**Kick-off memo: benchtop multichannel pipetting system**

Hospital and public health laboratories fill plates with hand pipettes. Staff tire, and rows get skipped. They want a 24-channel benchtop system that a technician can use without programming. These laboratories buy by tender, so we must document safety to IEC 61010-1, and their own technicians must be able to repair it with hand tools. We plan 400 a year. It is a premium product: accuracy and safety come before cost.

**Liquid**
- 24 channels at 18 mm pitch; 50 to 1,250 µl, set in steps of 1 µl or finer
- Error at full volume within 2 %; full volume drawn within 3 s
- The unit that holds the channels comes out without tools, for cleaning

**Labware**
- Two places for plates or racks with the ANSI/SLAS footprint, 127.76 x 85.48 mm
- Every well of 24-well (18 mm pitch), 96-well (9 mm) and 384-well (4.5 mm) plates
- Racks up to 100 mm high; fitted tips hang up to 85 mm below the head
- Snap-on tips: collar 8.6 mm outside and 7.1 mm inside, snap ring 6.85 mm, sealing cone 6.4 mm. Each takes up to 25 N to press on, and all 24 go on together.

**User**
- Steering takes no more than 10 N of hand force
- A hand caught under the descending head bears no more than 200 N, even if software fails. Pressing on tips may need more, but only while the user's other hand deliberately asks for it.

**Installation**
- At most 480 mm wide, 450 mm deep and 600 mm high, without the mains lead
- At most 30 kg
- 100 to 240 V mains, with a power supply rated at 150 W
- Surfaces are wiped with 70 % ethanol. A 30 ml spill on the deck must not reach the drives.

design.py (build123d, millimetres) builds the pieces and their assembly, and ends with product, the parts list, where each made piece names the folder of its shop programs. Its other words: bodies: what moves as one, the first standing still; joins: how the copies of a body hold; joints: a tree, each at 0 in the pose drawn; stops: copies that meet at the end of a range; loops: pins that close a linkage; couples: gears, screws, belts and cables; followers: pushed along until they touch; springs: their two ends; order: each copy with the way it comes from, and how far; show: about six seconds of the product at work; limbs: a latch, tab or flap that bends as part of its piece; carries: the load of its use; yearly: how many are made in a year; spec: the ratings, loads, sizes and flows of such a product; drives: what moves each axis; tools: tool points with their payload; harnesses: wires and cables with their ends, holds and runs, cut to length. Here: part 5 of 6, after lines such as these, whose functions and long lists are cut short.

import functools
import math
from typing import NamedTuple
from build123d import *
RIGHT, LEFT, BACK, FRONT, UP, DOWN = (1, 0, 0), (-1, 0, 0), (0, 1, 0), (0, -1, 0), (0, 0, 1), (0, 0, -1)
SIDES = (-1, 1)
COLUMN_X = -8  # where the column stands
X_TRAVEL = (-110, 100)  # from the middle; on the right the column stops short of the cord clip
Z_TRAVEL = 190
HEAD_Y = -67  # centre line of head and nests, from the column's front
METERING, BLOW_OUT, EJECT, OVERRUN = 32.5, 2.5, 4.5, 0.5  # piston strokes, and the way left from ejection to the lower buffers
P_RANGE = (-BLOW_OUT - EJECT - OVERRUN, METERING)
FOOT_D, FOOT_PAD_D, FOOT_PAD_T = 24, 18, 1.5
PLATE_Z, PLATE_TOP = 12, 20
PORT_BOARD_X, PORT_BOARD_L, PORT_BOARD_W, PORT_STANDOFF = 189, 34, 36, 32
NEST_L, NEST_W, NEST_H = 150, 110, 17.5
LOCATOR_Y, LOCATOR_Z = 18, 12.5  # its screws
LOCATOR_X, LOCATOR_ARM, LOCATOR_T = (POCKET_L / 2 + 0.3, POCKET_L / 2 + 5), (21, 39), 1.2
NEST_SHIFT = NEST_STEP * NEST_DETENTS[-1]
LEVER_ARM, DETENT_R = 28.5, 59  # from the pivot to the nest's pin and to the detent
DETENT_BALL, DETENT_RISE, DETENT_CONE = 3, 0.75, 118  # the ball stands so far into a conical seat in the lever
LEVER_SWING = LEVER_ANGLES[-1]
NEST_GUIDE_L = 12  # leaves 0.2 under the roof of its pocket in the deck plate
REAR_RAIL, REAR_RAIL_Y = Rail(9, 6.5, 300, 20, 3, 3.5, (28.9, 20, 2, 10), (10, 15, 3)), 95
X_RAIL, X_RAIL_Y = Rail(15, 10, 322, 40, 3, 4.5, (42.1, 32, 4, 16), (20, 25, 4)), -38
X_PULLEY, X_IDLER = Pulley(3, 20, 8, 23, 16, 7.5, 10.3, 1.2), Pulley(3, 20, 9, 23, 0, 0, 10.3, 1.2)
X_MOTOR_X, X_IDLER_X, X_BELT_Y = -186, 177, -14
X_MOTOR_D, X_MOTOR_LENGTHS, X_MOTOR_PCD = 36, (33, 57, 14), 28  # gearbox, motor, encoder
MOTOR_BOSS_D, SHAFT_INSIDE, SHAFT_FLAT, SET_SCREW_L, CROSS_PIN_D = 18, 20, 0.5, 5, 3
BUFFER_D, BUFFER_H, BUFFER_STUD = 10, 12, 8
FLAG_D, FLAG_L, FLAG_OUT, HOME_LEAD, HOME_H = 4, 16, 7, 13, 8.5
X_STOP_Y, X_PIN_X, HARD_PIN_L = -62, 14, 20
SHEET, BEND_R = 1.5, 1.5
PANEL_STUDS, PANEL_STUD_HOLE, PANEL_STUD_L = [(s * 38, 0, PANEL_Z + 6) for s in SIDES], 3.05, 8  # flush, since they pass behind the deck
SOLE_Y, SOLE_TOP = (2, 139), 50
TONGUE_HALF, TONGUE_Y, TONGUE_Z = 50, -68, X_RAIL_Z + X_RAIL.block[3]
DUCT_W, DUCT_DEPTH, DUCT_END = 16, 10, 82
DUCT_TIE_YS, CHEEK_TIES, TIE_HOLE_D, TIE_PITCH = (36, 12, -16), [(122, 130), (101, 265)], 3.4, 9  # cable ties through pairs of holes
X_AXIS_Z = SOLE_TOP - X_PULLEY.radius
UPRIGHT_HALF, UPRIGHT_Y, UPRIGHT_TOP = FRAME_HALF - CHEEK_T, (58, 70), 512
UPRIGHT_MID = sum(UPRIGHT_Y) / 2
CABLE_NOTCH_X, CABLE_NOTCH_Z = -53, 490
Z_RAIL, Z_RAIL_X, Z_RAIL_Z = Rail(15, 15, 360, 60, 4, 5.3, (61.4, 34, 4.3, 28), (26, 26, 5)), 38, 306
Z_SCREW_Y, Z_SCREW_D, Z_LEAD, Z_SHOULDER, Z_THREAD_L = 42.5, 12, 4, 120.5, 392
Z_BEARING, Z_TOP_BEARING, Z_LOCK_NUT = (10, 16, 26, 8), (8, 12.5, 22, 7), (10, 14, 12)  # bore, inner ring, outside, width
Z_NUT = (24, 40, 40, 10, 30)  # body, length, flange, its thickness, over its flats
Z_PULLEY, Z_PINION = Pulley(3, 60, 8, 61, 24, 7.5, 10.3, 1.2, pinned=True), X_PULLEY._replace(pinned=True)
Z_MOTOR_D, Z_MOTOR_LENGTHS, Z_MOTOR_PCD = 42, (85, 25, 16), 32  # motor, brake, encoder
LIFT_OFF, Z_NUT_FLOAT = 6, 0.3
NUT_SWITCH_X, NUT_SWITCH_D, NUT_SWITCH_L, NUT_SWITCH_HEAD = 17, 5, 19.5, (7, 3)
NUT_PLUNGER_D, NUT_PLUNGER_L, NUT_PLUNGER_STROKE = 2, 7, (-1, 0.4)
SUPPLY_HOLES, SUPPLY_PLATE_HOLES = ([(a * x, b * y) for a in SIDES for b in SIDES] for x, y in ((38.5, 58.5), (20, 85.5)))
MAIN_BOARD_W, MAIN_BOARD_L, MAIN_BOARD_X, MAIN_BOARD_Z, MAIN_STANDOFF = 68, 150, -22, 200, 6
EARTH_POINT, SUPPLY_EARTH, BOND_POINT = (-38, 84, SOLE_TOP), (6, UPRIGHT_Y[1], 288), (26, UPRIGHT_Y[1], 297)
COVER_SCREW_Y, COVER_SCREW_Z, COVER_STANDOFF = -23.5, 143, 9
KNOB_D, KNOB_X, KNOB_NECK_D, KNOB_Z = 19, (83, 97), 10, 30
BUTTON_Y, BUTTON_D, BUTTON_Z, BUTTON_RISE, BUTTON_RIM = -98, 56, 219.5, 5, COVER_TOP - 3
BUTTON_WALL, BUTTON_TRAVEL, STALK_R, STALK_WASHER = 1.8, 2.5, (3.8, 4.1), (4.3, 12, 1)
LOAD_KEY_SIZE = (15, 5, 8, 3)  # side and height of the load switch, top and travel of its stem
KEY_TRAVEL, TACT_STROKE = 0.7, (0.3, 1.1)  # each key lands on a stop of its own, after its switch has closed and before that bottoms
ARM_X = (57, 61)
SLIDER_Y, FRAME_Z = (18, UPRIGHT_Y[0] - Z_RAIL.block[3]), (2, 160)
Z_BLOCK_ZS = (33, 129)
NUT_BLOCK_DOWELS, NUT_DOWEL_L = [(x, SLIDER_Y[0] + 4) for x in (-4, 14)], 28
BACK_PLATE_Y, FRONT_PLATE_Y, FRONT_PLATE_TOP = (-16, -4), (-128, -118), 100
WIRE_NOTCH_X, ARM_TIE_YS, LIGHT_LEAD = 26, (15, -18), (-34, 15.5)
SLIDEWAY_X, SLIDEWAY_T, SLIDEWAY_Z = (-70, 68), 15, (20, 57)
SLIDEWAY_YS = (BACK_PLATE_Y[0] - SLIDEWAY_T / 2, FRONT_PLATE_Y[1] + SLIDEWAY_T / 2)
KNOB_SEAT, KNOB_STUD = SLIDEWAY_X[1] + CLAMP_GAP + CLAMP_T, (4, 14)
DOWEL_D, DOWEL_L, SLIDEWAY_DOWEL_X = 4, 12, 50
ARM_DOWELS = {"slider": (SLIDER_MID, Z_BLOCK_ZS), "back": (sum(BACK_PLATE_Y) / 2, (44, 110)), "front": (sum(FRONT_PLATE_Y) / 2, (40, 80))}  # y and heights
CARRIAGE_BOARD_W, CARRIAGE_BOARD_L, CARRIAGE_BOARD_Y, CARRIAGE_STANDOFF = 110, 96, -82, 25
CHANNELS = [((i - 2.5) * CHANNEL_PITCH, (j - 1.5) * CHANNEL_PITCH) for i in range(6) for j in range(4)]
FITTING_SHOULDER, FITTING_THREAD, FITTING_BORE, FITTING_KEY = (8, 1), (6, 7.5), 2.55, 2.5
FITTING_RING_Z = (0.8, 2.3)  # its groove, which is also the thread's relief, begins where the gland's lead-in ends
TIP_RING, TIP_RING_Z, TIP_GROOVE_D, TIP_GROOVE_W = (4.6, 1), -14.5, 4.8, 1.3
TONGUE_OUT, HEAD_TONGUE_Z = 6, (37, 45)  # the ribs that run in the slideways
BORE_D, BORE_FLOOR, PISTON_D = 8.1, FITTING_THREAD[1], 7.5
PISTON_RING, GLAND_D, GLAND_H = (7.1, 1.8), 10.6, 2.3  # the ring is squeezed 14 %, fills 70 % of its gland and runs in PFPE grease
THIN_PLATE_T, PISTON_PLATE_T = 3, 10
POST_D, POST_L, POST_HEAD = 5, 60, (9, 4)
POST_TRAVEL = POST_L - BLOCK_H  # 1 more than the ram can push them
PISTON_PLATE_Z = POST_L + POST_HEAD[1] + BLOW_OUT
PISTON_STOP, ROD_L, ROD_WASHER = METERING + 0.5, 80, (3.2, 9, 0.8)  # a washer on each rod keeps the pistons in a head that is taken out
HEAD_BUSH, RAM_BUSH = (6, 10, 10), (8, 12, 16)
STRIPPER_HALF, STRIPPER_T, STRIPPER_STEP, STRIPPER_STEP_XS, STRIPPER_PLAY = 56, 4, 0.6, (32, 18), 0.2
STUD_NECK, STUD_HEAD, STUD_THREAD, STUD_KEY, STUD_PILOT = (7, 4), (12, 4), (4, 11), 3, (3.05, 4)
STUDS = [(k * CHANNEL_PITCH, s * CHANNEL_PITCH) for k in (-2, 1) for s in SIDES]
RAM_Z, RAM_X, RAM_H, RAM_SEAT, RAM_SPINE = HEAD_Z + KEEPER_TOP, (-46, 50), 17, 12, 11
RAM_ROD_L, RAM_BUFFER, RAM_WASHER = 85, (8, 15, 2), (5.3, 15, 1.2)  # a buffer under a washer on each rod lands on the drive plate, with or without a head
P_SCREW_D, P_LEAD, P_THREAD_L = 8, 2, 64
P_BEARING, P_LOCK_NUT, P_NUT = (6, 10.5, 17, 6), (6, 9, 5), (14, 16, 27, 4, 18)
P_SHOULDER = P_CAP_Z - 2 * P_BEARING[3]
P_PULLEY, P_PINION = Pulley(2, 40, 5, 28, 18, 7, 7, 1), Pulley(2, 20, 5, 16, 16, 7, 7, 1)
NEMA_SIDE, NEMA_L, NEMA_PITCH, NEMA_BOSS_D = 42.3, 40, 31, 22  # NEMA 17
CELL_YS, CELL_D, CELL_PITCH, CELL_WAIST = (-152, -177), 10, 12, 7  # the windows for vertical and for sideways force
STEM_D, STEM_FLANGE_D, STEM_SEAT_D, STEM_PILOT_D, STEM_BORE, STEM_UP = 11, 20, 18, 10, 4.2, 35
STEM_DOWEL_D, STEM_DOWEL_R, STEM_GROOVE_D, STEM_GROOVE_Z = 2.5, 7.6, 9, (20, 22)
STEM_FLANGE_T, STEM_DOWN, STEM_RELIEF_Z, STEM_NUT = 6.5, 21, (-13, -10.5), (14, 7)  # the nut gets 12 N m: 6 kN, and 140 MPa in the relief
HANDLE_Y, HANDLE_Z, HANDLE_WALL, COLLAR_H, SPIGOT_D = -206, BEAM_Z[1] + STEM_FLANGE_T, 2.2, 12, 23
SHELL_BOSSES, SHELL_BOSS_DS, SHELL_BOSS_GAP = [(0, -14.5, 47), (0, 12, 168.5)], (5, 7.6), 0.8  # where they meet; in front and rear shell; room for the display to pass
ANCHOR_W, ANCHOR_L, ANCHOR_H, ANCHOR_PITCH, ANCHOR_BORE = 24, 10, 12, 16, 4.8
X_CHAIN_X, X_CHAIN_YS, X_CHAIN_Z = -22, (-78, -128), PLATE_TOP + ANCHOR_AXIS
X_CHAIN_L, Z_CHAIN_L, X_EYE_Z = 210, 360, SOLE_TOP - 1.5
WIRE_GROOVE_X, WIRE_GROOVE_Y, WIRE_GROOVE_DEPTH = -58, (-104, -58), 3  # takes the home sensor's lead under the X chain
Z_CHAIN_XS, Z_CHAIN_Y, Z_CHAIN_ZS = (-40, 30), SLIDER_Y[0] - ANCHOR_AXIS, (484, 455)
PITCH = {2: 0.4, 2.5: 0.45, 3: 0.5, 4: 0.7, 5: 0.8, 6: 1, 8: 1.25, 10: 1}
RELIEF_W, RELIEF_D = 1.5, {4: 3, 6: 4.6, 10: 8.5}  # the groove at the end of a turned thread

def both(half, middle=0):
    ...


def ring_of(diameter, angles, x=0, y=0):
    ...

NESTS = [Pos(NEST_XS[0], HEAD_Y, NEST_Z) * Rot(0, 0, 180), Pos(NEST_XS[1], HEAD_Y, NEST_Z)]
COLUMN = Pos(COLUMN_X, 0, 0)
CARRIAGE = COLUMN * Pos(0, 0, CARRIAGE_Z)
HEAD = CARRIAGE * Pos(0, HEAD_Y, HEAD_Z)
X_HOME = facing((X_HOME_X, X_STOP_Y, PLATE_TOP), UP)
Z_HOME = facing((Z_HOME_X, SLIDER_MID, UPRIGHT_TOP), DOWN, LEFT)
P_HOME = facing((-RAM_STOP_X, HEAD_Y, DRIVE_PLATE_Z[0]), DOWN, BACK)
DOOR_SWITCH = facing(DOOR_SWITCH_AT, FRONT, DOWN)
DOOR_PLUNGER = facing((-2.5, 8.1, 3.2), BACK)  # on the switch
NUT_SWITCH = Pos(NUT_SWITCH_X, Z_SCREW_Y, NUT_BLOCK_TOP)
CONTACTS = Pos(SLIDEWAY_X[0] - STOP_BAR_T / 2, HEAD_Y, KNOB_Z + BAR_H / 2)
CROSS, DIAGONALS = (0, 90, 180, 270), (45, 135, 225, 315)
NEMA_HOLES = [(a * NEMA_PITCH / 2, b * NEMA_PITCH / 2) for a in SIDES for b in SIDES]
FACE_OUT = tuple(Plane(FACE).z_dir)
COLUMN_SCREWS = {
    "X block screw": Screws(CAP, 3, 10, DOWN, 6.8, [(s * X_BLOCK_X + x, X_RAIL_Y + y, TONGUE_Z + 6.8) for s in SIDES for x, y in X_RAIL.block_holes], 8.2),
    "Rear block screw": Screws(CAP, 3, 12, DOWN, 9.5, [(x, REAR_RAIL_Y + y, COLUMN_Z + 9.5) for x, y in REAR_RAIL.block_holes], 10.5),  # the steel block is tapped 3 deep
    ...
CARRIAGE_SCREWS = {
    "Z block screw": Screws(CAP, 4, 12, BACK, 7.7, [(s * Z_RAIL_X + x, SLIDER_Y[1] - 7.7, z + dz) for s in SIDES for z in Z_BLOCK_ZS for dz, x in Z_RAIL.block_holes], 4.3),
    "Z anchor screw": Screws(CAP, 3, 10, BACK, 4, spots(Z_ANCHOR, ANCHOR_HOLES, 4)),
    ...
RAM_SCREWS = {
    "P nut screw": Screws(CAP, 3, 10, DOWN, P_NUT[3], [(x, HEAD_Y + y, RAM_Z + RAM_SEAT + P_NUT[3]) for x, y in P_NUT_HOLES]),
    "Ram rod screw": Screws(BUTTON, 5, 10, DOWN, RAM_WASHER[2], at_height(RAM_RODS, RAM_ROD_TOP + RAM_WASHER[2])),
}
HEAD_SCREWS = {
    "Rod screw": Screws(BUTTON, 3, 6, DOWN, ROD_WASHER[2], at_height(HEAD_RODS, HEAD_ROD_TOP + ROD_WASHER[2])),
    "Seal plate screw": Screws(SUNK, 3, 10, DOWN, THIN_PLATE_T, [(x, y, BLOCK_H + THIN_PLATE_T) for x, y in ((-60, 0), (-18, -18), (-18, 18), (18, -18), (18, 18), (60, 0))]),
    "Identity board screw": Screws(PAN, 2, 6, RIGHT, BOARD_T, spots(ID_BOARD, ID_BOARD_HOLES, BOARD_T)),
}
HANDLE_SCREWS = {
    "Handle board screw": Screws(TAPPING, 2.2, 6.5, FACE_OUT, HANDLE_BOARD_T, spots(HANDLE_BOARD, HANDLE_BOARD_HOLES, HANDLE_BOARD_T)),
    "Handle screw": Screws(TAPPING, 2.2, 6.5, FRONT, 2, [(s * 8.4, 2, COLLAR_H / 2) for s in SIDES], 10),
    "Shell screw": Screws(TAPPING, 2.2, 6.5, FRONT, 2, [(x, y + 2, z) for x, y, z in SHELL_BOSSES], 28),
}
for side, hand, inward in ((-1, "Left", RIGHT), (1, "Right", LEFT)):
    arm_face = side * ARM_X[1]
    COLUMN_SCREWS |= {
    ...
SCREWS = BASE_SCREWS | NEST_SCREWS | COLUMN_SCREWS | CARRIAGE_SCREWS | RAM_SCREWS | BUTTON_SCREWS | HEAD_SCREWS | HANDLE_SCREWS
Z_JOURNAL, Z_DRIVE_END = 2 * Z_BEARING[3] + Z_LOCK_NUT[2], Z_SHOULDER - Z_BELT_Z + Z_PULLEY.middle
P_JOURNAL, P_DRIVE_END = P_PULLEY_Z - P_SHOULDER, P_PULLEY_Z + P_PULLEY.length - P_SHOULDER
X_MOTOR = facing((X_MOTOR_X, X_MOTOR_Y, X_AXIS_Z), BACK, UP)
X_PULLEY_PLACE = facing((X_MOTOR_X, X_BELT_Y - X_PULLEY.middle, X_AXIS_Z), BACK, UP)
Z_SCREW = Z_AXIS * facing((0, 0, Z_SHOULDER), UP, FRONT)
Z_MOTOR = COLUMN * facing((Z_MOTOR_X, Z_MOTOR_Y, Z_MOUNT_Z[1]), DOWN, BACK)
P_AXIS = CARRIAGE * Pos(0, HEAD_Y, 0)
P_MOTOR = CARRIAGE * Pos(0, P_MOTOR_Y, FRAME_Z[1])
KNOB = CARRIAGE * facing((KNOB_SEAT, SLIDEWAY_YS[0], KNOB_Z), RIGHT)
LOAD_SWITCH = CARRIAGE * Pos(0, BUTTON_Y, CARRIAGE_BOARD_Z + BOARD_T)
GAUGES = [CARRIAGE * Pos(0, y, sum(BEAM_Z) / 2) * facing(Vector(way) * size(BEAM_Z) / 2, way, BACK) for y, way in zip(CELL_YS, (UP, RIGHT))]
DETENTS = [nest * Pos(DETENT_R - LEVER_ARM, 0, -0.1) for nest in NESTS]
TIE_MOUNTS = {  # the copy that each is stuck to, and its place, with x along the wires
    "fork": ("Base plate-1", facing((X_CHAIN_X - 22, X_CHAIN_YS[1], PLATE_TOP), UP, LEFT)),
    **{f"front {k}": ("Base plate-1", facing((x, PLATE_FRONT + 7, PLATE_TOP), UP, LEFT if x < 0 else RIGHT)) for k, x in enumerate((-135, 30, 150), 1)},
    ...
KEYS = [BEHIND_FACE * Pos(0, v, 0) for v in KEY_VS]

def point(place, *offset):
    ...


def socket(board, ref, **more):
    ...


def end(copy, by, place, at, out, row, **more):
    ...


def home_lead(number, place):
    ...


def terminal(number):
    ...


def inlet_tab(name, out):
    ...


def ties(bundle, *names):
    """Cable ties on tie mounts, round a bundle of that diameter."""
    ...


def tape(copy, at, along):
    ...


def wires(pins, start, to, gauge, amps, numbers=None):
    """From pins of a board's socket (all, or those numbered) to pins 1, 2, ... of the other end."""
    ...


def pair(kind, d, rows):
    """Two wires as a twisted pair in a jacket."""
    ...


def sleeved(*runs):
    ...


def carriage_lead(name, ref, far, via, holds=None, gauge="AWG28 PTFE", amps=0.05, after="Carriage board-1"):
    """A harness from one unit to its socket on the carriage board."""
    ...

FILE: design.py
col, car = functools.partial(point, COLUMN), functools.partial(point, CARRIAGE)
Z_SIGNALS = wires("Z chain", "board", "carriage", "AWG26 flex", 0.05)
HARNESSES = [
    {"name": "Mains", "after": "Inlet-1",
     "ends": {"L": inlet_tab("L", BACK), "N": inlet_tab("N", RIGHT), "supply L": terminal(6), "supply N": terminal(5)},
     "holds": {f"cheek {k}": {"tie": "Left cheek-1", "at": col(2.6 - UPRIGHT_HALF, y, z), "along": UP} for k, (y, z) in enumerate(CHEEK_TIES, 1)},
     "runs": sleeved(["L", 75, col(-30, 122, 112), "cheek 1"], ["N", 85, col(-33, 110, 90), col(-50, 116, 108), "cheek 1"], ["cheek 1", 138, "cheek 2"],
                     ["cheek 2", 61, col(-50, 108, 288), "supply L"], ["cheek 2", 70, col(-45, 110, 288), "supply N"]),
     "wires": [["L", "L.1", "supply L.1", "0.75 mm2 brown", 1.8], ["N", "N.1", "supply N.1", "0.75 mm2 blue", 1.8]]},
    {"name": "Earth", "after": "Inlet-1",
     "ends": {"inlet": inlet_tab("PE", FRONT), "frame": end("Earth screw-1", "ring M4", COLUMN, EARTH_POINT, BACK, UP)},
     "runs": [["inlet", 38, "frame"]], "wires": [["PE", "inlet.1", "frame.1", "0.75 mm2 green-yellow"]]},
    {"name": "Supply earth", "after": "Inlet-1",
     "ends": {"supply": terminal(4), "frame": end("Supply earth screw-1", "ring M4", COLUMN, SUPPLY_EARTH, LEFT, BACK)},
     "runs": [["supply", 42, "frame"]], "wires": [["PE", "supply.1", "frame.1", "0.75 mm2 green-yellow"]]},
    {"name": "0 V bond", "after": "Inlet-1",
     "ends": {"supply": terminal(3), "frame": end("Bond screw-1", "ring M4", COLUMN, BOND_POINT, LEFT, BACK)},
     "runs": [["supply", 43, "frame"]], "wires": [["GND>PE", "supply.1", "frame.1", "0.75 mm2 black"]]},
    {"name": "24 V", "after": "Inlet-1",
     "ends": {"board": socket("Main", "J1"), "plus": terminal(1), "minus": terminal(2)},
     "runs": [["plus", 65, col(0, 104, 285), "board"], ["minus", 62, col(-10, 104, 285), "board"]],
     "wires": wires("supply", "board", "plus", "1 mm2", 6, [1]) + wires("supply", "board", "minus", "1 mm2", 6, [2])},
    {"name": "Z motor", "after": "Main board-1",
     "ends": {"board": socket("Main", "J2"), "motor": end("Z motor-1", "lead", Z_MOTOR, (0, -12, -sum(Z_MOTOR_LENGTHS)), DOWN, RIGHT, pitch=2.5)},
     "runs": [{"via": ["motor", 85, col(15, 118, 254), col(5, 116, 234), "board"], "cover": "twisted"}], "wires": wires("Z motor", "board", "motor", "AWG20", 3.4)},
    {"name": "Z brake and encoder", "after": "Main board-1",
     "ends": {"board": socket("Main", "J3"), "motor": end("Z motor-1", "lead", Z_MOTOR * Rot(0, 0, -60), (Z_MOTOR_D / 2 - 1, 0, 12 - sum(Z_MOTOR_LENGTHS)), RIGHT, UP, pitch=1)},
     "runs": [{"via": ["motor", 70, col(0, 120, 214), "board"], "cover": "sleeve"}], "wires": wires("Z brake", "board", "motor", "AWG26 flex", 0.2)},
    {"name": "X chain", "after": "X energy chain-1",
     "ends": {"board": socket("Main", "J4"), "port": socket("Port", "J2"), "home": home_lead(1, X_HOME),
              "motor": end("X motor-1", "lead", X_MOTOR * Rot(0, 0, 120), (X_MOTOR_D / 2 - 1, 0, 2.5 - sum(X_MOTOR_LENGTHS)), RIGHT, BACK, pitch=1.6)},
     "holds": {**ties(ANCHOR_BORE, "sole", "duct", "fork"), **ties(3.8, "front 1"), **ties(2.2, "front 2", "front 3"),
               **{f"floor {k}": {"tie": "Column foot-1", "at": col(0, y, SOLE_TOP - DUCT_DEPTH + ANCHOR_BORE / 2), "along": FRONT} for k, y in enumerate(DUCT_TIE_YS, 1)},
               **{name: {"by": "Chain driver-1", "at": col(X_CHAIN_X, X_CHAIN_YS[0], z), "along": way} for name, z, way in (("eye", X_EYE_Z, LEFT), ("driver", X_CHAIN_Z, RIGHT))},
               "anchor": {"by": "Chain anchor-1", "at": [X_CHAIN_X, X_CHAIN_YS[1], X_CHAIN_Z], "along": RIGHT},
               "groove": tape("Base plate-1", [WIRE_GROOVE_X, X_CHAIN_YS[0] - 3, PLATE_TOP - WIRE_GROOVE_DEPTH + 1.1], BACK)},
     "runs": [["board", 112, col(-24, 106, 120), col(-29, 109, 70), "sole", 72, col(-2, 74, 47), "floor 1", 24, "floor 2", 28, "floor 3", 39, "duct", 38, "eye", 44, col(-38, -78, 37), "driver"],
              {"via": ["driver", X_CHAIN_L + ANCHOR_L, "anchor"], "chain": True},
              ["anchor", 22, "fork", 96, [-70, -140, 25], "front 1", 40, "motor"],
              ["fork", 62, [-59, -118, 23], "groove", 35, "home"],
              ["fork", 112, [-56, -137, 24], [-35, -145, 23], "front 2", 121, "front 3", 90, [180, -115, 40], "port"]],
     "cables": [pair("2x0.25 twisted pair flex cable", 2.6, wires("X chain", "board", "motor", "0.25 mm2", 1.3, [1, 2]))],
     "wires": [*wires("X chain", "board", "motor", "AWG26 flex", 0.05, range(1, 7))[2:],
               *wires("X chain", "board", "home", "AWG26 flex", 0.05, [7, 8, 9]), *wires("X chain", "board", "port", "AWG26 flex", 0.05, [10, 11, 12])]},
    {"name": "Z chain", "after": "Z energy chain-1",
     "ends": {"board": socket("Main", "J5"), "carriage": socket("Carriage", "J1", after="Carriage board-1"), "input": socket("Main", "J6"), "home": home_lead(2, COLUMN * Z_HOME),
              "nut": end("Nut switch-1", "lead", CARRIAGE * NUT_SWITCH, (NUT_SWITCH_HEAD[0] / 2, 0, NUT_SWITCH_HEAD[1] / 2), RIGHT, BACK, pitch=1.2)},
     "holds": {**ties(5, "upright", "supply 1", "supply 2", "top"),
               "hanger": {"by": "Chain hanger-1", "at": col(Z_CHAIN_XS[0], Z_CHAIN_Y, Z_CHAIN_ZS[0]), "along": DOWN},
               "anchor": {"by": "Chain anchor-2", "at": col(Z_CHAIN_XS[1], Z_CHAIN_Y, Z_CHAIN_ZS[1]), "along": DOWN},
               **{f"arm {k}": {"tie": "Arm-2", "at": car(sum(ARM_X) / 2, y, FRAME_Z[1] + 2.2), "along": FRONT, "after": "Carriage board-1"} for k, y in enumerate(ARM_TIE_YS, 1)}},
     "runs": [*sleeved(["board", 56, col(-42, 94, 280), "upright", 83, "supply 1"], ["input", 57, col(-47, 92, 270), "upright"]),
              ["supply 1", 75, "supply 2", 80, col(CABLE_NOTCH_X, UPRIGHT_MID, CABLE_NOTCH_Z + 2), "top", 40, "hanger"],
              {"via": ["hanger", Z_CHAIN_L + ANCHOR_L, "anchor"], "chain": True},
              {"via": ["anchor", 80, car(36, 14, 164), car(46, 30, 166), "arm 1", 33, "arm 2", 68, car(56, -28, 172), car(44, -16, 186), "carriage"], "cover": "sleeve"},
              ["anchor", 80, car(31, 12, 160), car(34, 22, 175), car(33, 37, 181), "nut"], ["top", 29, "home"]],
     "cables": [pair("2x0.14 twisted pair flex cable", 2.2, Z_SIGNALS[2:4])],
     "wires": [*wires("Z chain", "board", "carriage", "AWG22 flex", 1.2, [1, 2]), *Z_SIGNALS[4:],
               *wires("Z sensors", "input", "home", "AWG26 flex", 0.05, [1, 2, 3]), *wires("Z sensors", "input", "nut", "AWG28 flex", 0.01, [4, 5])]},
    carriage_lead("P motor", "J2", end("P motor-1", "lead", P_MOTOR, (NEMA_SIDE / 2, 0, 4.5 - NEMA_L), RIGHT, BACK, pitch=1.2), [90, car(42, -140, 150), car(44, -143, 180)], gauge="AWG26 flex", amps=0.6),
    carriage_lead("P home", "J3", home_lead(3, CARRIAGE * P_HOME), [50, car(-25, -27, 140), "notch", 48],
                  {"notch": tape("Back plate-1", car(-WIRE_NOTCH_X, BACK_PLATE_Y[0] - 1, 154), UP)}, after="Back plate-1"),
    carriage_lead("door", "J4", end("Door switch-1", "solder", CARRIAGE * DOOR_SWITCH, (-3.6, -9.3, 3.2), FRONT, RIGHT, pitch=8.8), [65, "notch", 70],
                  {"notch": tape("Back plate-1", car(WIRE_NOTCH_X, BACK_PLATE_Y[0] - 1, 136), UP)}),
    carriage_lead("head", "J5", end("Head contacts-1", "lead", CARRIAGE * CONTACTS, (0.5, 0, 6.5), UP, FRONT, pitch=1), [98, car(-72, HEAD_Y, 95), car(-71, HEAD_Y, 116), "arm", 100, car(-62, -40, 172), car(-48, -22, 186)], ties(1.8, "arm")),
    carriage_lead("light", "J8", socket("Light", "J1"), [97, car(LIGHT_LEAD[0], -126, 15), car(-42, -135, 30), "light", 112, car(-47, -140, 178)], ties(2, "light"), gauge="AWG26 flex"),
    {"name": "gauges", "after": "Carriage board-1",
     "ends": {"board": socket("Carriage", "J7"), **{f"gauge {k}": end(f"Strain gauge-{k}", "lead", place, (0, 0, 0.3), UP, BACK, pitch=1) for k, place in enumerate(GAUGES, 1)}},
     "holds": ties(2.6, "gauges"),
     "runs": [{"via": ["gauge 1", 60, "gauges"], "cover": "twisted"}, {"via": ["gauge 2", 98, car(14, -168, 38), car(13, -147, 45), "gauges"], "cover": "twisted"},
              {"via": ["gauges", 118, car(-27, -138, 122), car(-27, -141, 178), "board"], "cover": "twisted"}],
     "wires": wires("gauges", "board", "gauge 2", "AWG30 PTFE", 0.01, range(1, 5)) + wires("gauges", "board", "gauge 1", "AWG30 PTFE", 0.01, range(5, 9))},
    {"name": "handle", "after": "Stem-1",
     "ends": {"board": socket("Carriage", "J6", after="Carriage board-1"), "handle": socket("Handle", "J1", fitted_in_place=True)},
     "holds": {"tie": ties(2, "handle")["handle"] | {"after": "Carriage board-1"}},
     "runs": [{"via": ["handle", 262, car(7, HANDLE_Y - 2, HANDLE_Z + SHELL_BOSSES[0][2]), *[car(0, HANDLE_Y, z) for z in (86, 55, 25)], car(-4, -196, 20), car(-12, -170, 26), car(-13, -146, 46), "tie", 112, car(-35, -140, 178), "board"], "cover": "twisted"}],
     "wires": wires("handle", "board", "handle", "AWG30 PTFE", 0.06)},
]

# ---------------------------------------------------------------- product

WHITE, BLACK, ANODISED, NEST_GREY, STAINLESS = "#ebeae6 paint", "#141416 paint", "anodised aluminium", "grey anodised aluminium", "stainless steel"
ALUMINIUM, SHEET_STEEL, TURNED_STEEL, PLATE_STEEL, ACETAL = "aluminium 6061-T6", "steel DC01", "stainless steel 303", "stainless steel 304", "acetal (POM)"
MADE = [
    (ALUMINIUM, ANODISED, ["Base plate", "Foot", "X motor bracket", "Idler bracket", "X stop", "Deck support", "Deck plate", "Belt clamp", "Top plate", "Bearing block", "Z motor plate",
                           "Slider", "Nut block", "Back plate", "Front plate", "Drive plate", "Stop bar", "Head clamp", "Ram", "Piston plate"]),
    (ALUMINIUM, "aluminium", ["Column foot", "Upright", "Left cheek", "Right cheek"]),  # bare: they carry the protective earth
    ("aluminium 5052-H32", "aluminium", ["Supply plate"]),
    (ALUMINIUM, NEST_GREY, ["Nest", "Slideway", "Front slideway", "Cylinder block", "Stripper plate"]),
    (ALUMINIUM, WHITE, ["Top cap"]),
    ("aluminium 7075-T6", "aluminium", ["Sensor beam"]),
    (SHEET_STEEL, WHITE, ["Column shell", "Front panel", "Apron", "Sill"]),
    (SHEET_STEEL, "zinc steel", ["Inlet bracket"]),
    ("mild steel S235", "zinc steel", ["Arm"]),
    (PLATE_STEEL, STAINLESS, ["Lever", "Guide cover", "Z bearing cap", "P bearing cap", "P motor plate", "Seal plate", "Keeper plate", "Piston", "Ejector spring", "Button spring"]),
    (TURNED_STEEL, STAINLESS, ["Knob", "Stem", "Tip fitting", "Coupling stud"]),
    (ACETAL, "black plastic", ["Slide pad"]),
    ("ABS", WHITE, ["Deck housing", "Carriage cover", "Door", "Nose"]),
    ("ABS", "#ebeae6 plastic", ["Rear shell", "Front shell"]),
    ("ABS", "black plastic", ["Fascia"]),
    ("ABS", "#8e8e8c plastic", ["Chin plate"]),
    ("PC", "white plastic", ["Load button"]),
    ("PA12", WHITE, ["Collar"]),
    ("PA12", BLACK, ["OK key", "Run key", "Eject button", "Lever grip"]),
    ("PA12", "black plastic", ["Chain anchor", "Chain driver", "Chain hanger"]),
    ("PA12", "white plastic", ["Button guide"]),
    ("PA12", "#8e8e8c plastic", ["Plate locator"]),
    ("glass", "clear", ["Window"]),  # chemically toughened
    ("FR4", "green", ["Main board", "Carriage board", "Handle board", "Light board", "Port board", "Identity board"]),
]


def bought(name, material, finish, grams, threads=None, **more):
    return {"bought": name, "material": material, "finish": finish, "grams": grams, **({"threads": threads} if threads else {}), **more}


def male(d, start, end, pitch=None):
    return [{"male": True, "d": d, "pitch": pitch or PITCH[d], "from": [0, 0, start], "to": [0, 0, end]}]


def female(d, start, end, points=((0, 0),), pitch=None):
    return [{"male": False, "d": d, "pitch": pitch or PITCH[d], "from": [x, y, start], "to": [x, y, end]} for x, y in points]


def guide(name, rail, kind, rail_grams, block_grams):
    unit, top = f"profile rail and carriage {kind}, standard, {rail.length} long", rail.block[3]
    return {f"{name} rail": bought(unit, "bearing steel", "ground steel", rail_grams),
            f"{name} block": bought(unit, "bearing steel", "ground steel", block_grams, female(rail.screw, top, top - rail.holes[2], rail.block_holes))}


def toothed(kind, grams):
    thread = [{"male": False, "d": 3, "pitch": 0.5, "from": [kind.bore / 2, 0, kind.hub_l / 2], "to": [kind.hub_d / 2, 0, kind.hub_l / 2]}]
    name = f"timing pulley {'HTD 3M' if kind.pitch == 3 else 'GT2'}, {kind.teeth} teeth, bore {kind.bore}" + ", hub cross-drilled" * kind.pinned
    return bought(name, "aluminium 6061", "aluminium", grams, None if kind.pinned else thread)


def hardened_pin(d, length):
    return bought(f"hardened dowel pin {d} m6 x {length}, steel, ISO 8734", "hardened steel, 60 HRC", "ground steel", round(0.00616 * d**2 * length, 2))


def spacer(d, length, stud, grams):
    return bought(f"male-female hexagon standoff M{d} x {length} + {stud}, brass", "brass", "brass", grams, male(d, 0, -stud) + female(d, length, max(length - 7, 1)))


X_GEAR_MOTOR = "planetary gear motor 36 mm, 24 V 30 W, 300 rpm, 0.6 N m, with encoder"
Z_SERVO = "DC servo motor 42 mm, 24 V 80 W, 4200 rpm, 0.18 N m, 4.2 A, cross-drilled shaft, with 24 V spring-applied brake and encoder"
STEPPER = "NEMA stepper motor 17, 42 x 40, D shaft 5, 0.42 N m, 1.2 A"
Z_BALL_SCREW, P_BALL_SCREW = f"ball screw and nut 12 x 4, thread {Z_THREAD_L} long, 8.8 kN", f"ball screw and nut 8 x 2, thread {P_THREAD_L} long, 1.3 kN"
IDLER = "toothed idler pulley HTD 3M, 20 teeth, on two ball bearings, bore 5"
DETENT = "sprung ball plunger M5, 12 long, steel, 6 to 12 N, with thread-locking patch"
LOAD_KEY = "low-profile key switch 15 x 15 x 8, 3 travel, closes at 1.5, 0.5 N"
HANDLE_KEY = f"surface-mount tactile switch with overtravel, 6 square, 7.3 high, square head, {TACT_STROKE[1]} travel, closes at {TACT_STROKE[0]}, 3.5 N"
PLUNGER_SWITCH = f"threaded plunger switch M{NUT_SWITCH_D}, normally open, 1.4 travel, closes at 0.5, 1 N, leads from the side"
MICROSWITCH = "snap-action microswitch 20 x 10 x 6.4, pin plunger, solder tags"
Z_ANGULAR, P_ANGULAR = "angular contact ball bearing 7000, 10 x 26 x 8", "angular contact ball bearing 706, 6 x 17 x 6"

PIECES = {name: {"folder": name.lower().replace(" ", "_"), "material": material, "finish": finish} for material, finish, names in MADE for name in names}
PIECES["Tip fitting"]["threads"] = male(FITTING_THREAD[0], FITTING_RING_Z[1], FITTING_THREAD[1])
PIECES["Cylinder block"]["threads"] = female(FITTING_THREAD[0], FITTING_RING_Z[1], BORE_FLOOR, CHANNELS)
PIECES["Coupling stud"]["threads"] = male(STUD_THREAD[0], -RELIEF_W, -STUD_THREAD[1])
PIECES["Piston plate"]["threads"] = female(STUD_THREAD[0], PISTON_PLATE_Z, PISTON_PLATE_Z + PISTON_PLATE_T, STUDS)
PIECES["Knob"]["threads"] = male(KNOB_STUD[0], -RELIEF_W, -KNOB_STUD[1])
PIECES["Slideway"]["threads"] = [{"male": False, "d": 4, "pitch": PITCH[4], "from": [SLIDEWAY_X[1], SLIDEWAY_YS[0], KNOB_Z], "to": [SLIDEWAY_X[1] - 10.5, SLIDEWAY_YS[0], KNOB_Z]}]
# Set screws, shoulder screws, coupling studs, buffers, lock nuts, the stem nut and the screws of motors, idler, bearing caps and ram rods go in with medium threadlocker.
PIECES |= {name: {"bought": screws.bought, "finish": STAINLESS} for name, screws in SCREWS.items()}
PIECES |= {
    **guide("Rear", REAR_RAIL, "miniature 9", 114, 16),
    **guide("X", X_RAIL, "miniature 15", 340, 59),
    **guide("Z", Z_RAIL, "15", 520, 180),
    "Foot pad": {"bought": f"FOOT {FOOT_PAD_D}x{FOOT_PAD_T}", "finish": "grey rubber"},
    "Cord clip": bought("self-adhesive cord clip for 7 mm", "pa6", "black plastic", 1),
    # The energy chains bend at the pins of their links
    "X energy chain": bought(f"energy chain, 10 x 5 inside, bend radius 25, {X_CHAIN_L} long", "pa6", "black plastic", 9, flexible=True),
    "Z energy chain": bought(f"energy chain, 10 x 5 inside, bend radius 35, {Z_CHAIN_L} long", "pa6", "black plastic", 16, flexible=True),
    "Tie mount": bought("self-adhesive cable tie mount 12.5 x 12.5", "pa6", "white plastic", 0.3),
    "X motor": bought(X_GEAR_MOTOR, "steel", "zinc steel", 400, female(3, 0, -7, ring_of(X_MOTOR_PCD, CROSS))),
    "X motor shaft": bought(X_GEAR_MOTOR, "steel C45", "steel", 15),
    "Z motor": bought(Z_SERVO, "steel", "black paint", 720, female(3, 0, -7, ring_of(Z_MOTOR_PCD, CROSS))),
    "Z motor shaft": bought(Z_SERVO, "steel C45", "steel", 18),
    "P motor": bought(STEPPER, "laminated steel", "black paint", 275, female(3, 0, -4.5, NEMA_HOLES)),
    "P motor shaft": bought(STEPPER, TURNED_STEEL, "steel", 6),
    "X pulley": toothed(X_PULLEY, 10),
    "Z motor pulley": toothed(Z_PINION, 10),
    "Z pulley": toothed(Z_PULLEY, 92),
    "P motor pulley": toothed(P_PINION, 6),
    "P pulley": toothed(P_PULLEY, 16),
    "Idler": bought(IDLER, "aluminium 6061", "aluminium", 9),
    "Idler sleeve": bought(IDLER, "bearing steel", "steel", 4),
    "X belt": bought("timing belt HTD 3M, 9 wide, open-ended, 768 long", "rubber", "black rubber", 16, flexible=True),  # its ends lie under the belt clamp, on both sides of the cable duct
    "Z belt": bought("timing belt HTD 3M, 9 wide, endless, 270 long", "rubber", "black rubber", 5, flexible=True),
    "P belt": bought("timing belt GT2, 6 wide, endless, 190 long", "rubber", "black rubber", 1.5, flexible=True),
    "Z screw": bought(Z_BALL_SCREW, "bearing steel", "bright steel", 350, male(Z_SCREW_D, 0, Z_THREAD_L, Z_LEAD) + male(10, -Z_JOURNAL, 1 - 2 * Z_BEARING[3], 1)),
    "Z nut": bought(Z_BALL_SCREW, "bearing steel", "grey steel", 137, female(Z_SCREW_D, -Z_NUT[3], Z_NUT[1] - Z_NUT[3], pitch=Z_LEAD)),
    "P screw": bought(P_BALL_SCREW, "bearing steel", "bright steel", 30, male(P_SCREW_D, -P_THREAD_L, 0, P_LEAD) + male(6, 2 * P_BEARING[3] - 1, P_JOURNAL, 0.75)),
    "P nut": bought(P_BALL_SCREW, "bearing steel", "grey steel", 19, female(P_SCREW_D, -P_NUT[3], P_NUT[1] - P_NUT[3], pitch=P_LEAD)),
    "Z lock nut": bought("bearing lock nut M10 x 1, 14 across flats", "steel C45", "blackened steel", 9, female(10, 0, Z_LOCK_NUT[2], pitch=1)),
    "P lock nut": bought("bearing lock nut M6 x 0.75, 9 across flats", "steel C45", "blackened steel", 2, female(6, 0, P_LOCK_NUT[2], pitch=0.75)),
    "Z bearing outer": bought(Z_ANGULAR, "bearing steel", "ground steel", 14),
    "Z bearing inner": bought(Z_ANGULAR, "bearing steel", "ground steel", 6),
    "P bearing outer": bought(P_ANGULAR, "bearing steel", "ground steel", 4),
    "P bearing inner": bought(P_ANGULAR, "bearing steel", "ground steel", 2),
    "Top bearing outer": {"bought": "BEARING 608"},
    "Top bearing inner": {"bought": "BEARING 608"},
    "Circlip": bought("external circlip DIN 471 8 x 0.8", "spring steel", "blackened steel", 0.2, flexible=True),
    "Buffer": bought("polyurethane rubber stop buffer 10 x 12, 90 Shore A, stud M4 x 8", "rubber", "black rubber", 2, male(4, 0, -BUFFER_STUD)),
    "Home sensor": bought("fork light barrier, 5 mm gap, 5 V, with leads", "pbt", "black plastic", 3),
    "Flag pin": {"bought": f"ISO2338 {FLAG_D}x{FLAG_L}"},
    "Upright dowel": {"bought": f"ISO2338 {FLAG_D}x{FLAG_L}"},
    "Door peg": {"bought": f"ISO2338 {FLAG_D}x{FLAG_L}"},
    "Arm dowel": {"bought": f"ISO2338 {DOWEL_D}x{DOWEL_L}"},
    "Slideway dowel": {"bought": f"ISO2338 {DOWEL_D}x{DOWEL_L}"},
    "Deck dowel": {"bought": f"ISO2338 {DOWEL_D}x{DOWEL_L}"},
    "Top dowel": {"bought": f"ISO2338 {DOWEL_D}x{DOWEL_L}"},
    "Bearing block dowel": {"bought": f"ISO2338 {DOWEL_D}x{DOWEL_L}"},
    "Nut block dowel": {"bought": f"ISO2338 {DOWEL_D}x{NUT_DOWEL_L}"},
    "Z pulley pin": bought(f"slotted spring pin {CROSS_PIN_D} x {Z_PULLEY.hub_d}, ISO 8752", "spring steel", "blackened steel", 0.8),
    "Z motor pin": bought(f"slotted spring pin {CROSS_PIN_D} x {Z_PINION.hub_d}, ISO 8752", "spring steel", "blackened steel", 0.55),
    "Stop pin": hardened_pin(FLAG_D, HARD_PIN_L),
    "Nest pin": hardened_pin(3, 8),
    "Lever pivot": hardened_pin(4, HARD_PIN_L),
    "Stem dowel": {"bought": f"ISO2338 {STEM_DOWEL_D}x14"},
    "Ram rod": bought(f"hardened and ground shaft {RAM_BUSH[0]} f8 x {RAM_ROD_L}, one end tapped M5", "hardened steel, 60 HRC", "ground steel", 32, female(5, RAM_ROD_L, RAM_ROD_L - 12.5)),
    "Ram washer": bought("large washer 5.3 x 15 x 1.2, ISO 7093", PLATE_STEEL, STAINLESS, 1.45),
    "Ram buffer": bought("self-adhesive polyurethane rubber washer 8 x 15 x 2, 90 Shore A", "rubber", "black rubber", 0.3),
    "Head rod": bought(f"hardened and ground shaft {HEAD_BUSH[0]} f8 x {ROD_L}, one end tapped M3", "hardened steel, 60 HRC", "ground steel", 17, female(3, ROD_L, ROD_L - 7.5)),
    "Rod washer": bought("large washer 3.2 x 9 x 0.8, ISO 7093", PLATE_STEEL, STAINLESS, 0.35),
    "Button washer": bought("large washer 4.3 x 12 x 1, ISO 7093", PLATE_STEEL, STAINLESS, 0.8),
    "Ram bush": bought("sintered bronze bush 8 x 12 x 16, H7 when fitted", "sintered bronze", "bronze", 7),
    "Head bush": bought("sintered bronze bush 6 x 10 x 10, H7 when fitted", "sintered bronze", "bronze", 3.4),
    "Set screw": {"bought": f"ISO4026 M3x{SET_SCREW_L}"},
    "Stem nut": bought("hexagon lock nut M10 x 1, 14 across flats, 7 high", "steel C45", "zinc steel", 5, female(STEM_PILOT_D, 0, STEM_NUT[1])),
    "Earth lock washer": bought("serrated lock washer DIN 6798 A 4.3", "spring steel", "zinc steel", 0.2),
    "Panel lock washer": bought("serrated lock washer DIN 6798 A 3.2", "spring steel", "zinc steel", 0.1),

    "Panel stud": bought(f"self-clinching flush-head stud M3 x {PANEL_STUD_L}", "hardened steel", "zinc steel", 0.45, male(3, SHEET, PANEL_STUD_L)),
    "Apron nut": {"bought": "ISO4032 M3"},
    "Port standoff": spacer(3, PORT_STANDOFF, 6, 7),
    "Main standoff": spacer(3, MAIN_STANDOFF, 6, 1.4),
    "Carriage standoff": spacer(3, CARRIAGE_STANDOFF, 6, 5.5),
    "Cover standoff": spacer(4, COVER_STANDOFF, 4, 3),
    "Nest guide": bought(f"precision shoulder screw 4 x {NEST_GUIDE_L}, thread M3 x 4.5, stainless", PLATE_STEEL, STAINLESS, 2.3, male(3, 0, -4.5)),
    "Z nut screw": bought(f"precision shoulder screw 4 x {Z_NUT[3] + LIFT_OFF}, thread M3 x 4.5, stainless", PLATE_STEEL, STAINLESS, 2.7, male(3, 0, -4.5)),
    "Ejector post": bought(f"precision shoulder screw {POST_D} x {POST_L}, thread M4 x {STRIPPER_T}, stainless", PLATE_STEEL, STAINLESS, 11.5, male(4, 0, -STRIPPER_T)),
    "Detent": bought(DETENT, "mild steel", "blackened steel", 1.4, male(5, 0, -12)),
    "Detent ball": bought(DETENT, "hardened steel", "steel", 0.1),
    "Power supply": bought("enclosed power supply 24 V 150 W, 6.5 A, 85-264 V AC in, 159 x 97 x 30", "aluminium", "aluminium", 480, female(3, 0, 3.5, SUPPLY_HOLES)),
    "Inlet": bought("IEC appliance inlet C14 with cord lock, two-pole switch, filter and fuse T3.15 A, 250 V, snap-in 1.5 mm", "pa6", "black plastic", 35),
    "Door switch": bought(MICROSWITCH, "pbt", "black plastic", 1.6),
    "Door switch plunger": bought(MICROSWITCH, "acetal", "red plastic", 0.05),
    "Nut switch": bought(PLUNGER_SWITCH, TURNED_STEEL, STAINLESS, 3, male(NUT_SWITCH_D, 0, -NUT_SWITCH_L)),
    "Nut switch plunger": bought(PLUNGER_SWITCH, "hardened steel", "steel", 0.2),
    "Head contacts": bought("spring contact block, 2 pins at 5 mm, with leads", "pbt", "black plastic", 1),
    "Load switch": bought(LOAD_KEY, "pbt", "black plastic", 0.9),
    "Load switch stem": bought(LOAD_KEY, "pa6", "yellow plastic", 0.2),
    "Key switch": bought(HANDLE_KEY, "pbt", "black plastic", 0.2),
    "Key switch stem": bought(HANDLE_KEY, "pa6", "yellow plastic", 0.05),
    "Display": bought("colour TFT display module 1.5 inch, SPI, 3.3 V 0.15 W, on its carrier", "glass", "#4c4e55 plastic", 7),
    "Touch wheel": bought("capacitive touch wheel module 32 mm, I2C, 3.3 V", "pc", "#1c1c1f plastic", 3),
    "Strain gauge": bought(f"foil strain gauge for dual beams, full bridge, grids {CELL_PITCH} apart, 1000 ohm, with leads", "polyimide", "#c07a20 plastic", 0.05),
    "Tip seal": {"bought": f"ORING {TIP_RING[0]}x{TIP_RING[1]}", "material": "rubber FKM", "finish": "#5a2a20 rubber"},
    "Fitting seal": {"bought": f"ORING {TIP_RING[0]}x{TIP_RING[1]}", "material": "rubber FKM"},
    "Piston seal": {"bought": f"ORING {PISTON_RING[0]}x{PISTON_RING[1]}", "material": "rubber FKM"},
}


def copies(name, *numbers):
    return [f"{name}-{k}" for k in numbers]


def first(*names):
    return [f"{name}-1" for name in names]


def many(name, count):
    return copies(name, *range(1, count + 1))


def per_channel(name):
    return many(name, len(CHANNELS))


def all_of(*names):
    return [copy for name in names for copy in many(name, len(SCREWS[name].seats))]


def handed(*names):
    return [f"{hand} {name} screw" for name in names for hand in ("Left", "Right")]


def mounts_on(*hosts):
    return [f"Tie mount-{k}" for k, (host, _) in enumerate(TIE_MOUNTS.values(), 1) if host in first(*hosts)]


BODIES = {
    "base": ["Base plate-1"],
    "X pulley": first("X motor shaft", "X pulley", "Set screw"),
    "X idler": ["Idler-1"],
    "column": [
        *first("Column foot", "Rear block", "Belt clamp", "Chain driver", "Upright", "Left cheek", "Right cheek", "Top plate", "Bearing block", "Z bearing cap", "Top bearing outer", "Z motor plate",
               "Z motor", "Z belt", "Chain hanger", "Z energy chain", "Power supply", "Main board", "Inlet bracket", "Inlet", "Apron", "Front panel", "Column shell", "Top cap", "Stop pin"),
        *many("X block", 2), *many("Upright dowel", 2), *many("Top dowel", 2), *many("Bearing block dowel", 2), *many("Z rail", 2), *many("Z bearing outer", 2), *many("Main standoff", 4), *copies("Buffer", 3, 4), "Home sensor-2",
        *many("Earth lock washer", 9), *many("Panel stud", 2), *many("Panel lock washer", 2), *many("Apron nut", 2), "Supply plate-1",
        *mounts_on("Column foot", "Upright", "Power supply", "Top plate"), *all_of(*COLUMN_SCREWS),
    ],
    "Z screw": [*first("Z screw", "Z lock nut", "Top bearing inner", "Circlip", "Z pulley", "Z pulley pin"), *many("Z bearing inner", 2)],
    "Z rotor": first("Z motor shaft", "Z motor pulley", "Z motor pin"),
    "carriage": [  # the handle gives a few tenths on the sensor beam
        *first("Slider", "Nut block", "Nut switch", "Back plate", "Front plate", "Drive plate", "Stop bar", "Head contacts", "Door switch", "Light board", "P bearing cap", "P motor plate", "P motor",
               "P belt", "Carriage board", "Load switch", "Carriage cover", "Nose", "Chin plate", "Sensor beam", "Stem", "Stem dowel", "Stem nut", "Rear shell", "Front shell", "Collar", "Fascia",
               "Window", "Handle board", "Display", "Touch wheel", "Slideway", "Front slideway", "Button guide", "Button spring"),
        *many("Z block", 4), *many("Arm", 2), *many("Arm dowel", 12), *many("Slideway dowel", 4), *many("P bearing outer", 2), *many("Ram bush", 2), *many("Carriage standoff", 4), *many("Cover standoff", 2),
        *many("Nut block dowel", 2), *many("Z nut screw", 4), *many("Strain gauge", 2), *many("Key switch", 3), "Buffer-5", "Home sensor-3", "Flag pin-1", "Chain anchor-2",
        *mounts_on("Arm", "Front plate"), *all_of(*CARRIAGE_SCREWS, *HANDLE_SCREWS),
    ],
    "Z nut": ["Z nut-1"],
    "nut switch": ["Nut switch plunger-1"],
    "P screw": [*first("P screw", "P lock nut", "P pulley"), *many("P bearing inner", 2), "Set screw-2"],
    "P rotor": [*first("P motor shaft", "P motor pulley"), "Set screw-3"],
    "ram": [*first("Ram", "P nut"), *many("Ram rod", 2), *many("Ram buffer", 2), *many("Ram washer", 2), "Flag pin-2", *all_of(*RAM_SCREWS)],
    "head": [*first("Cylinder block", "Seal plate", "Identity board"), *per_channel("Tip fitting"), *per_channel("Tip seal"), *per_channel("Fitting seal"),
             *per_channel("Piston seal"), *many("Head rod", 2), *many("Rod washer", 2), *many("Ejector spring", 4), *all_of(*HEAD_SCREWS)],
    "pistons": [*first("Piston plate", "Keeper plate"), *per_channel("Piston"), *many("Coupling stud", 4), *many("Head bush", 2)],
    "ejector": ["Stripper plate-1", *many("Ejector post", 4)],
    "door": [*first("Door", "Head clamp"), *many("Door peg", 2)],
    "knob": ["Knob-1"],
    "door switch": ["Door switch plunger-1"],
    "load button": first("Load button", "Button washer", "Button screw"),
    "load switch": ["Load switch stem-1"],
}


def slide(name, on, moves, at, axis, span, **more):
    return {"name": name, "type": "slide", "on": on, "moves": moves, "at": at, "axis": axis, "range": span, **more}


def rotor(name, on, at, axis):
    return {"name": name, "type": "hinge", "on": on, "moves": name, "at": at, "axis": axis}


X_RANGE = [x - COLUMN_X for x in X_TRAVEL]
KNOB_OUT, DOOR_OFF = 360 * 12, 180
JOINTS = [
    slide("X", "base", "column", point(COLUMN, 0, X_RAIL_Y, TONGUE_Z), RIGHT, X_RANGE),
    rotor("X pulley", "base", point(X_PULLEY_PLACE), BACK),
    rotor("X idler", "base", (X_IDLER_X, X_BELT_Y, X_AXIS_Z), BACK),
    slide("Z", "column", "carriage", point(CARRIAGE, 0, Z_SCREW_Y, sum(Z_BLOCK_ZS) / 2), UP, (-Z_TRAVEL, 0)),
    rotor("Z screw", "column", point(Z_SCREW), UP),
    rotor("Z rotor", "column", point(Z_MOTOR), UP),
    slide("lift-off", "carriage", "Z nut", car(0, Z_SCREW_Y, FRAME_Z[1]), UP, (-LIFT_OFF, 0), holds_by=["Z screw-1", "Z nut-1"]),
    slide("nut switch", "carriage", "nut switch", car(NUT_SWITCH_X, Z_SCREW_Y, FRAME_Z[1]), UP, NUT_PLUNGER_STROKE),
    slide("P", "carriage", "ram", point(P_AXIS, 0, 0, RAM_Z), UP, P_RANGE),
    rotor("P screw", "carriage", point(P_AXIS, 0, 0, P_SHOULDER), UP),
    rotor("P rotor", "carriage", point(P_MOTOR), UP),
    {"name": "knob", "type": "screw", "on": "carriage", "moves": "knob", "at": point(KNOB), "axis": RIGHT, "pitch": PITCH[4], "range": (0, KNOB_OUT), "comes_out": True},
    slide("door", "carriage", "door", point(KNOB), RIGHT, (0, DOOR_OFF), comes_out=True, after={"knob": KNOB_OUT}),
    slide("head change", "carriage", "head", point(HEAD, 0, 0, HEAD_TONGUE_Z[0]), RIGHT, (0, 160), comes_out=True, after={"knob": KNOB_OUT, "door": DOOR_OFF},
          holds_by=["Head clamp-1", "Cylinder block-1"]),
    slide("pistons", "head", "pistons", point(HEAD, 0, 0, PISTON_PLATE_Z), UP, (-BLOW_OUT - POST_TRAVEL, PISTON_STOP)),
    slide("ejector", "head", "ejector", point(HEAD), UP, (-POST_TRAVEL, 0)),
    slide("door switch", "carriage", "door switch", point(CARRIAGE * DOOR_SWITCH * DOOR_PLUNGER), RIGHT, (-0.3, 1)),
    slide("load button", "carriage", "load button", point(CARRIAGE, 0, BUTTON_Y, BUTTON_RIM), UP, (-BUTTON_TRAVEL, 0)),
    slide("load switch", "carriage", "load switch", point(LOAD_SWITCH), UP, (-LOAD_KEY_SIZE[3], 0.1)),
]
STOPS = [
    {"joint": "X", "at": X_RANGE[0], "between": ["Stop pin-1", "Buffer-1"]},
    {"joint": "X", "at": X_RANGE[1], "between": ["Stop pin-1", "Buffer-2"]},
    {"joint": "Z", "at": -Z_TRAVEL, "between": ["Slider-1", "Buffer-3"]},
    {"joint": "Z", "at": 0, "between": ["Nut block-1", "Buffer-4"]},
    {"joint": "lift-off", "at": -LIFT_OFF, "between": ["Z nut-1", "Z nut screw-1"]},
    {"joint": "lift-off", "at": 0, "between": ["Z nut-1", "Nut block-1"]},
    {"joint": "P", "at": P_RANGE[0], "between": ["Ram buffer-1", "Drive plate-1"]},
    {"joint": "P", "at": METERING, "between": ["Ram-1", "Buffer-5"]},
    {"joint": "pistons", "at": PISTON_STOP, "between": ["Head bush-1", "Rod washer-1"]},
    {"joint": "load button", "at": -BUTTON_TRAVEL, "between": ["Load button-1", "Button guide-1"]},
    {"joint": "load button", "at": 0, "between": ["Button washer-1", "Button guide-1"]},
    {"joint": "ejector", "at": -POST_TRAVEL, "between": ["Ejector post-1", "Cylinder block-1"]},
    {"joint": "head change", "at": 0, "between": ["Cylinder block-1", "Slideway-1"]},
]
FOLLOWERS = [
    {"joint": "pistons", "between": ["Coupling stud-1", "Ram-1"], "toward": -1},  # no spring or weight: the ram itself pushes the keeper plate down
    {"joint": "ejector", "between": ["Ejector post-1", "Piston plate-1"], "toward": 1},
    {"joint": "door switch", "between": ["Door switch plunger-1", "Door-1"], "toward": 1},
    {"joint": "nut switch", "between": ["Nut switch plunger-1", "Z nut-1"], "toward": -1},
    {"joint": "load switch", "between": ["Load switch stem-1", "Button screw-1"], "toward": 1},
]
KEY_CAPS = {"OK key": "Handle board", "Run key": "Fascia", "Eject button": "Fascia"}  # and what each lands on
for k, (name, place) in enumerate(zip(KEY_CAPS, KEYS), 1):
    BODIES[name] = [f"{name}-1", f"Key switch stem-{k}"]
    JOINTS.append(slide(name, "carriage", name, point(place), FACE_OUT, (-KEY_TRAVEL, 0)))
    STOPS.append({"joint": name, "at": -KEY_TRAVEL, "between": first(name, KEY_CAPS[name])})
LOOPS, LIMBS = [], []
for k, (hand, nest) in enumerate(zip(("left", "right"), NESTS), 1):
    BODIES[f"{hand} nest"] = [f"Nest-{k}", f"Nest pin-{k}", f"Plate locator-{k}", *[copy for name in ("Nest guide", "Locator screw") for copy in copies(name, 2 * k - 1, 2 * k)]]
    BODIES[f"{hand} lever"] = [f"Lever-{k}", f"Lever grip-{k}"]
    BODIES[f"{hand} detent"] = [f"Detent ball-{k}"]
    JOINTS += [
        rotor(f"{hand} lever", "base", point(nest, -LEVER_ARM, 0, 0), UP) | {"range": both(LEVER_SWING), "holds_by": [f"Detent ball-{k}", f"Lever-{k}"]},
        slide(f"{hand} nest", "base", f"{hand} nest", point(nest), BACK, both(NEST_SHIFT)),
        slide(f"{hand} detent", "base", f"{hand} detent", point(DETENTS[k - 1]), UP, (-DETENT_RISE - 0.1, 0.05)),
    ]
    STOPS += [{"joint": f"{hand} lever", "at": at, "between": [f"Lever-{k}", f"Nest-{k}"]} for at in both(LEVER_SWING)]
    LOOPS.append({"between": [f"{hand} lever", f"{hand} nest"], "type": "slot", "at": point(nest, 0, 0, 2), "axis": UP, "along": RIGHT})
    FOLLOWERS.append({"joint": f"{hand} detent", "between": [f"Detent ball-{k}", f"Lever-{k}"], "toward": 1})
    for n, s in enumerate(SIDES, 1):  # the longest plate bends the locator's arms by 4 degrees
        low, high = sorted((s * (LOCATOR_ARM[0] + 1.5), s * (LOCATOR_ARM[1] + 1)))
        LIMBS.append({"name": f"{hand} locator {n}", "of": f"Plate locator-{k}", "box": [[LOCATOR_X[0] - 3, low, 0], [LOCATOR_X[1], high, NEST_H]],
                      "at": point(nest, LOCATOR_X[0] + LOCATOR_T / 2, s * (LOCATOR_ARM[0] + 1.5), LOCATOR_Z), "axis": [0, 0, -s], "range": [0, 4]})

COUPLES = [
    {"follows": "X pulley", "drive": "X", "ratio": 360 / (X_PULLEY.pitch * X_PULLEY.teeth), "between": ["X pulley-1", "Belt clamp-1"], "belt": "X belt-1"},  # the clamp rides on the belt's straight run
    {"follows": "X idler", "drive": "X pulley", "between": ["Idler-1", "X pulley-1"], "belt": "X belt-1"},
    {"follows": "Z screw", "drive": "Z", "ratio": -360 / Z_LEAD, "between": ["Z screw-1", "Z nut-1"], "unit": True},
    {"follows": "Z rotor", "drive": "Z screw", "between": ["Z motor pulley-1", "Z pulley-1"], "belt": "Z belt-1"},
    {"follows": "P screw", "drive": "P", "ratio": -360 / P_LEAD, "between": ["P screw-1", "P nut-1"], "unit": True},
    {"follows": "P rotor", "drive": "P screw", "between": ["P motor pulley-1", "P pulley-1"], "belt": "P belt-1"},
]


def joined(how, host, guests):
    return [[guest, host, how] for guest in guests]


def paired(how, name, host, count):
    return [[f"{name}-{k}", f"{host}-{k}", how] for k in range(1, count + 1)]


JOINS = [
    *paired("glue", "Foot pad", "Foot", 4),
    *paired("glue", "Lever grip", "Lever", 2),
    *paired("press", "Nest pin", "Nest", 2),
    *joined("glue", "Base plate-1", ["Cord clip-1"]),
    *[[f"Tie mount-{k}", host, "glue"] for k, (host, _) in enumerate(TIE_MOUNTS.values(), 1)],
    *joined("press", "Deck plate-1", many("Lever pivot", 2)),
    *joined("glue", "Deck plate-1", many("Guide cover", 4)),  # peelable silicone, so that the nests come off for repair
    *joined("press", "Deck support-1", copies("Deck dowel", 1, 2)),
    *joined("press", "Deck support-3", copies("Deck dowel", 3, 4)),
    *joined("press", "Column foot-1", ["Stop pin-1", *many("Upright dowel", 2)]),
    *joined("press", "Front panel-1", many("Panel stud", 2)),
    *joined("press", "Z pulley pin-1", first("Z pulley", "Z screw")),
    *joined("press", "Z motor pin-1", first("Z motor pulley", "Z motor shaft")),
    *joined("press", "Top plate-1", many("Top dowel", 2)),
    *joined("press", "Upright-1", many("Bearing block dowel", 2)),
    ["X energy chain-1", "Chain anchor-1", "snap"],  # its other end snaps onto the chain driver and rolls along with the column
    ["Z energy chain-1", "Chain hanger-1", "snap"],  # its other end snaps onto the slider's anchor and rolls along with the carriage
    *joined("snap", "Inlet bracket-1", ["Inlet-1"]),
    *joined("press", "Nut block-1", ["Flag pin-1", *many("Nut block dowel", 2)]),
    *joined("press", "Drive plate-1", many("Ram bush", 2)),
    *joined("press", "Arm-1", copies("Arm dowel", *range(1, 7))),
    *joined("press", "Arm-2", copies("Arm dowel", *range(7, 13))),
    *joined("press", "Back plate-1", copies("Slideway dowel", 1, 2)),
    *joined("press", "Front plate-1", copies("Slideway dowel", 3, 4)),
    *joined("press", "Ram-1", ["Flag pin-2"]),
    *joined("glue", "Ram-1", many("Ram rod", 2)),  # the rods are set with retaining compound, which cures while they stand in their bushes
    *joined("glue", "Cylinder block-1", many("Head rod", 2)),
    *paired("glue", "Ram buffer", "Ram washer", 2),
    *joined("press", "Piston plate-1", many("Head bush", 2)),
    *joined("glue", "Head clamp-1", ["Door-1"]),
    *joined("press", "Head clamp-1", many("Door peg", 2)),
    *joined("solder", "Carriage board-1", ["Load switch-1"]),
    *joined("glue", "Sensor beam-1", many("Strain gauge", 2)),
    *joined("press", "Sensor beam-1", ["Stem dowel-1"]),
    *joined("glue", "Front shell-1", first("Fascia", "Stem")),
    *joined("glue", "Front shell-1", ["Collar-1"]),  # collar and keys are set with peelable silicone, so that rear shell and board come out for repair
    *joined("glue", "Fascia-1", ["Window-1"]),
    *joined("solder", "Handle board-1", [*first("Display", "Touch wheel"), *many("Key switch", 3)]),
    *[[*BODIES[name], "glue"] for name in KEY_CAPS],
]


def put(what, way=None, travel=60):
    """One step; what is a list of copies, a group, or the name of a piece, for its first copy."""
    names = what if isinstance(what, list) else [what if what.startswith("@") else f"{what}-1"]
    return {"put": names, **({"from": way, "travel": travel} if way else {})}


def fasten(*names):
    return [put(all_of(name), SCREWS[name].out, SCREWS[name].length + SCREWS[name].sink + 8) for name in names]


def mount(what, way, *screw_names, travel=60):
    return [put(what, way, travel), *fasten(*screw_names)]


def group(name, *steps):
    return {"group": name, "steps": list(steps)}


def dowelled(plate):
    """The dowels are pressed through both arms into a plate before its screws go in."""
    k = 2 * list(ARM_DOWELS).index(plate)
    return [put(copies("Arm dowel", k + n + 1, k + n + 2), way, 20) for n, way in ((0, LEFT), (6, RIGHT))]


def looped(name):
    return {"put": [f"{name}-1"], "in_place": "wound"}  # an endless belt is laid over its pulleys, and then tensioned in the slots of its motor


ORDER = [
    put("Base plate"),
    *mount(many("Foot", 4), DOWN, "Foot screw"),
    put(many("Foot pad", 4), DOWN, 10),
    put(["Cord clip-1", *mounts_on("Base plate")], UP),
    *mount("Rear rail", UP, "Rear rail screw"),
    *mount("X rail", UP, "X rail screw"),
    put("Rear block", RIGHT, 200),
    put(["X block-1"], LEFT, 180),
    put(["X block-2"], RIGHT, 180),
    *mount(many("X stop", 2), UP, "X stop screw"),
    put(["Buffer-1"], RIGHT, 20),
    put(["Buffer-2"], LEFT, 20),
    *mount("Home sensor", UP, "X home screw"),
    *mount("Chain anchor", UP, "X anchor screw"),
    put(many("Port standoff", 2), UP),
    *mount("Port board", UP, "Port board screw"),
    group("X motor unit",
          put("X motor bracket"),
          *mount(first("X motor", "X motor shaft"), FRONT, "X motor screw"),
          put("X pulley", BACK),
          put("Set screw", UP, 30)),
    *mount("@X motor unit", UP, "Motor bracket screw"),
    *mount("Sill", UP, "Sill screw"),
    group("Z spindle",
          put("Bearing block"),
          put(["Z bearing outer-1", "Z bearing inner-1"], UP),
          put(["Z bearing outer-2", "Z bearing inner-2"], UP),
          *mount("Z bearing cap", UP, "Z bearing cap screw"),
          put(["Buffer-3"], UP),
          put(first("Z screw", "Z nut"), UP),
          put("Z lock nut", DOWN),
          put("Z pulley", DOWN),
          put("Z pulley pin", FRONT, 40),
          group("nut block", put("Nut block"), put(["Flag pin-1"], UP), put(first("Nut switch", "Nut switch plunger"), UP)),
          put("@nut block", UP),
          put(many("Z nut screw", 4), DOWN, 30),
          put(first("Top bearing outer", "Top bearing inner"), UP, 20),
          put("Circlip", UP, 10)),
    group("Z motor unit",
          put("Z motor plate"),
          *mount(first("Z motor", "Z motor shaft"), UP, "Z motor screw"),
          put("Z motor pulley", DOWN),
          put("Z motor pin", BACK, 30)),
    group("column",
          put("Column foot"),
          put("Stop pin", DOWN),
          put([*many("Upright dowel", 2), *mounts_on("Column foot")], UP),
          *mount("Chain driver", FRONT, "Chain driver screw"),
          group("upright", put("Upright"), put(many("Bearing block dowel", 2), FRONT, 20)),
          *mount("@upright", UP, "Upright screw"),
          *mount("Left cheek", LEFT, "Left cheek screw"),
          *mount("Right cheek", RIGHT, "Right cheek screw", "Cheek foot screw"),
          group("supply", put("Supply plate"), *mount("Power supply", BACK, "Supply screw")),
          *mount("@supply", BACK, "Supply plate screw"),
          put(mounts_on("Upright", "Power supply"), BACK),
          *mount(many("Z rail", 2), FRONT, "Z rail screw"),
          put(copies("Z block", 1, 3), UP, 200),
          put(copies("Z block", 2, 4), UP, 100),
          *mount("@Z spindle", FRONT, "Bearing block screw", travel=80),
          put("Slider", FRONT),
          put(many("Nut block dowel", 2), UP, 40),
          *fasten("Nut block screw", "Z block screw"),
          *mount(["Chain anchor-2"], FRONT, "Z anchor screw"),
          group("top",
                put("Top plate"),
                put([*many("Top dowel", 2), "Buffer-4", *mounts_on("Top plate")], DOWN),
                *mount(["Home sensor-2"], DOWN, "Z home screw"),
                *mount("Chain hanger", DOWN, "Hanger screw")),
          *mount("@top", UP, "Top plate screw")),
    *mount("@column", UP, "X block screw", "Rear block screw"),
    *mount("@Z motor unit", BACK, "Z mount screw", travel=80),
    looped("Z belt"),
    put(many("Main standoff", 4), BACK, 80),
    *mount("Main board", BACK, "Main board screw", travel=80),
    group("idler unit", put("Idler bracket"), *mount(first("Idler sleeve", "Idler"), BACK, "Idler screw")),
    *mount("@idler unit", UP, "Idler bracket screw"),
    put("X energy chain", UP),
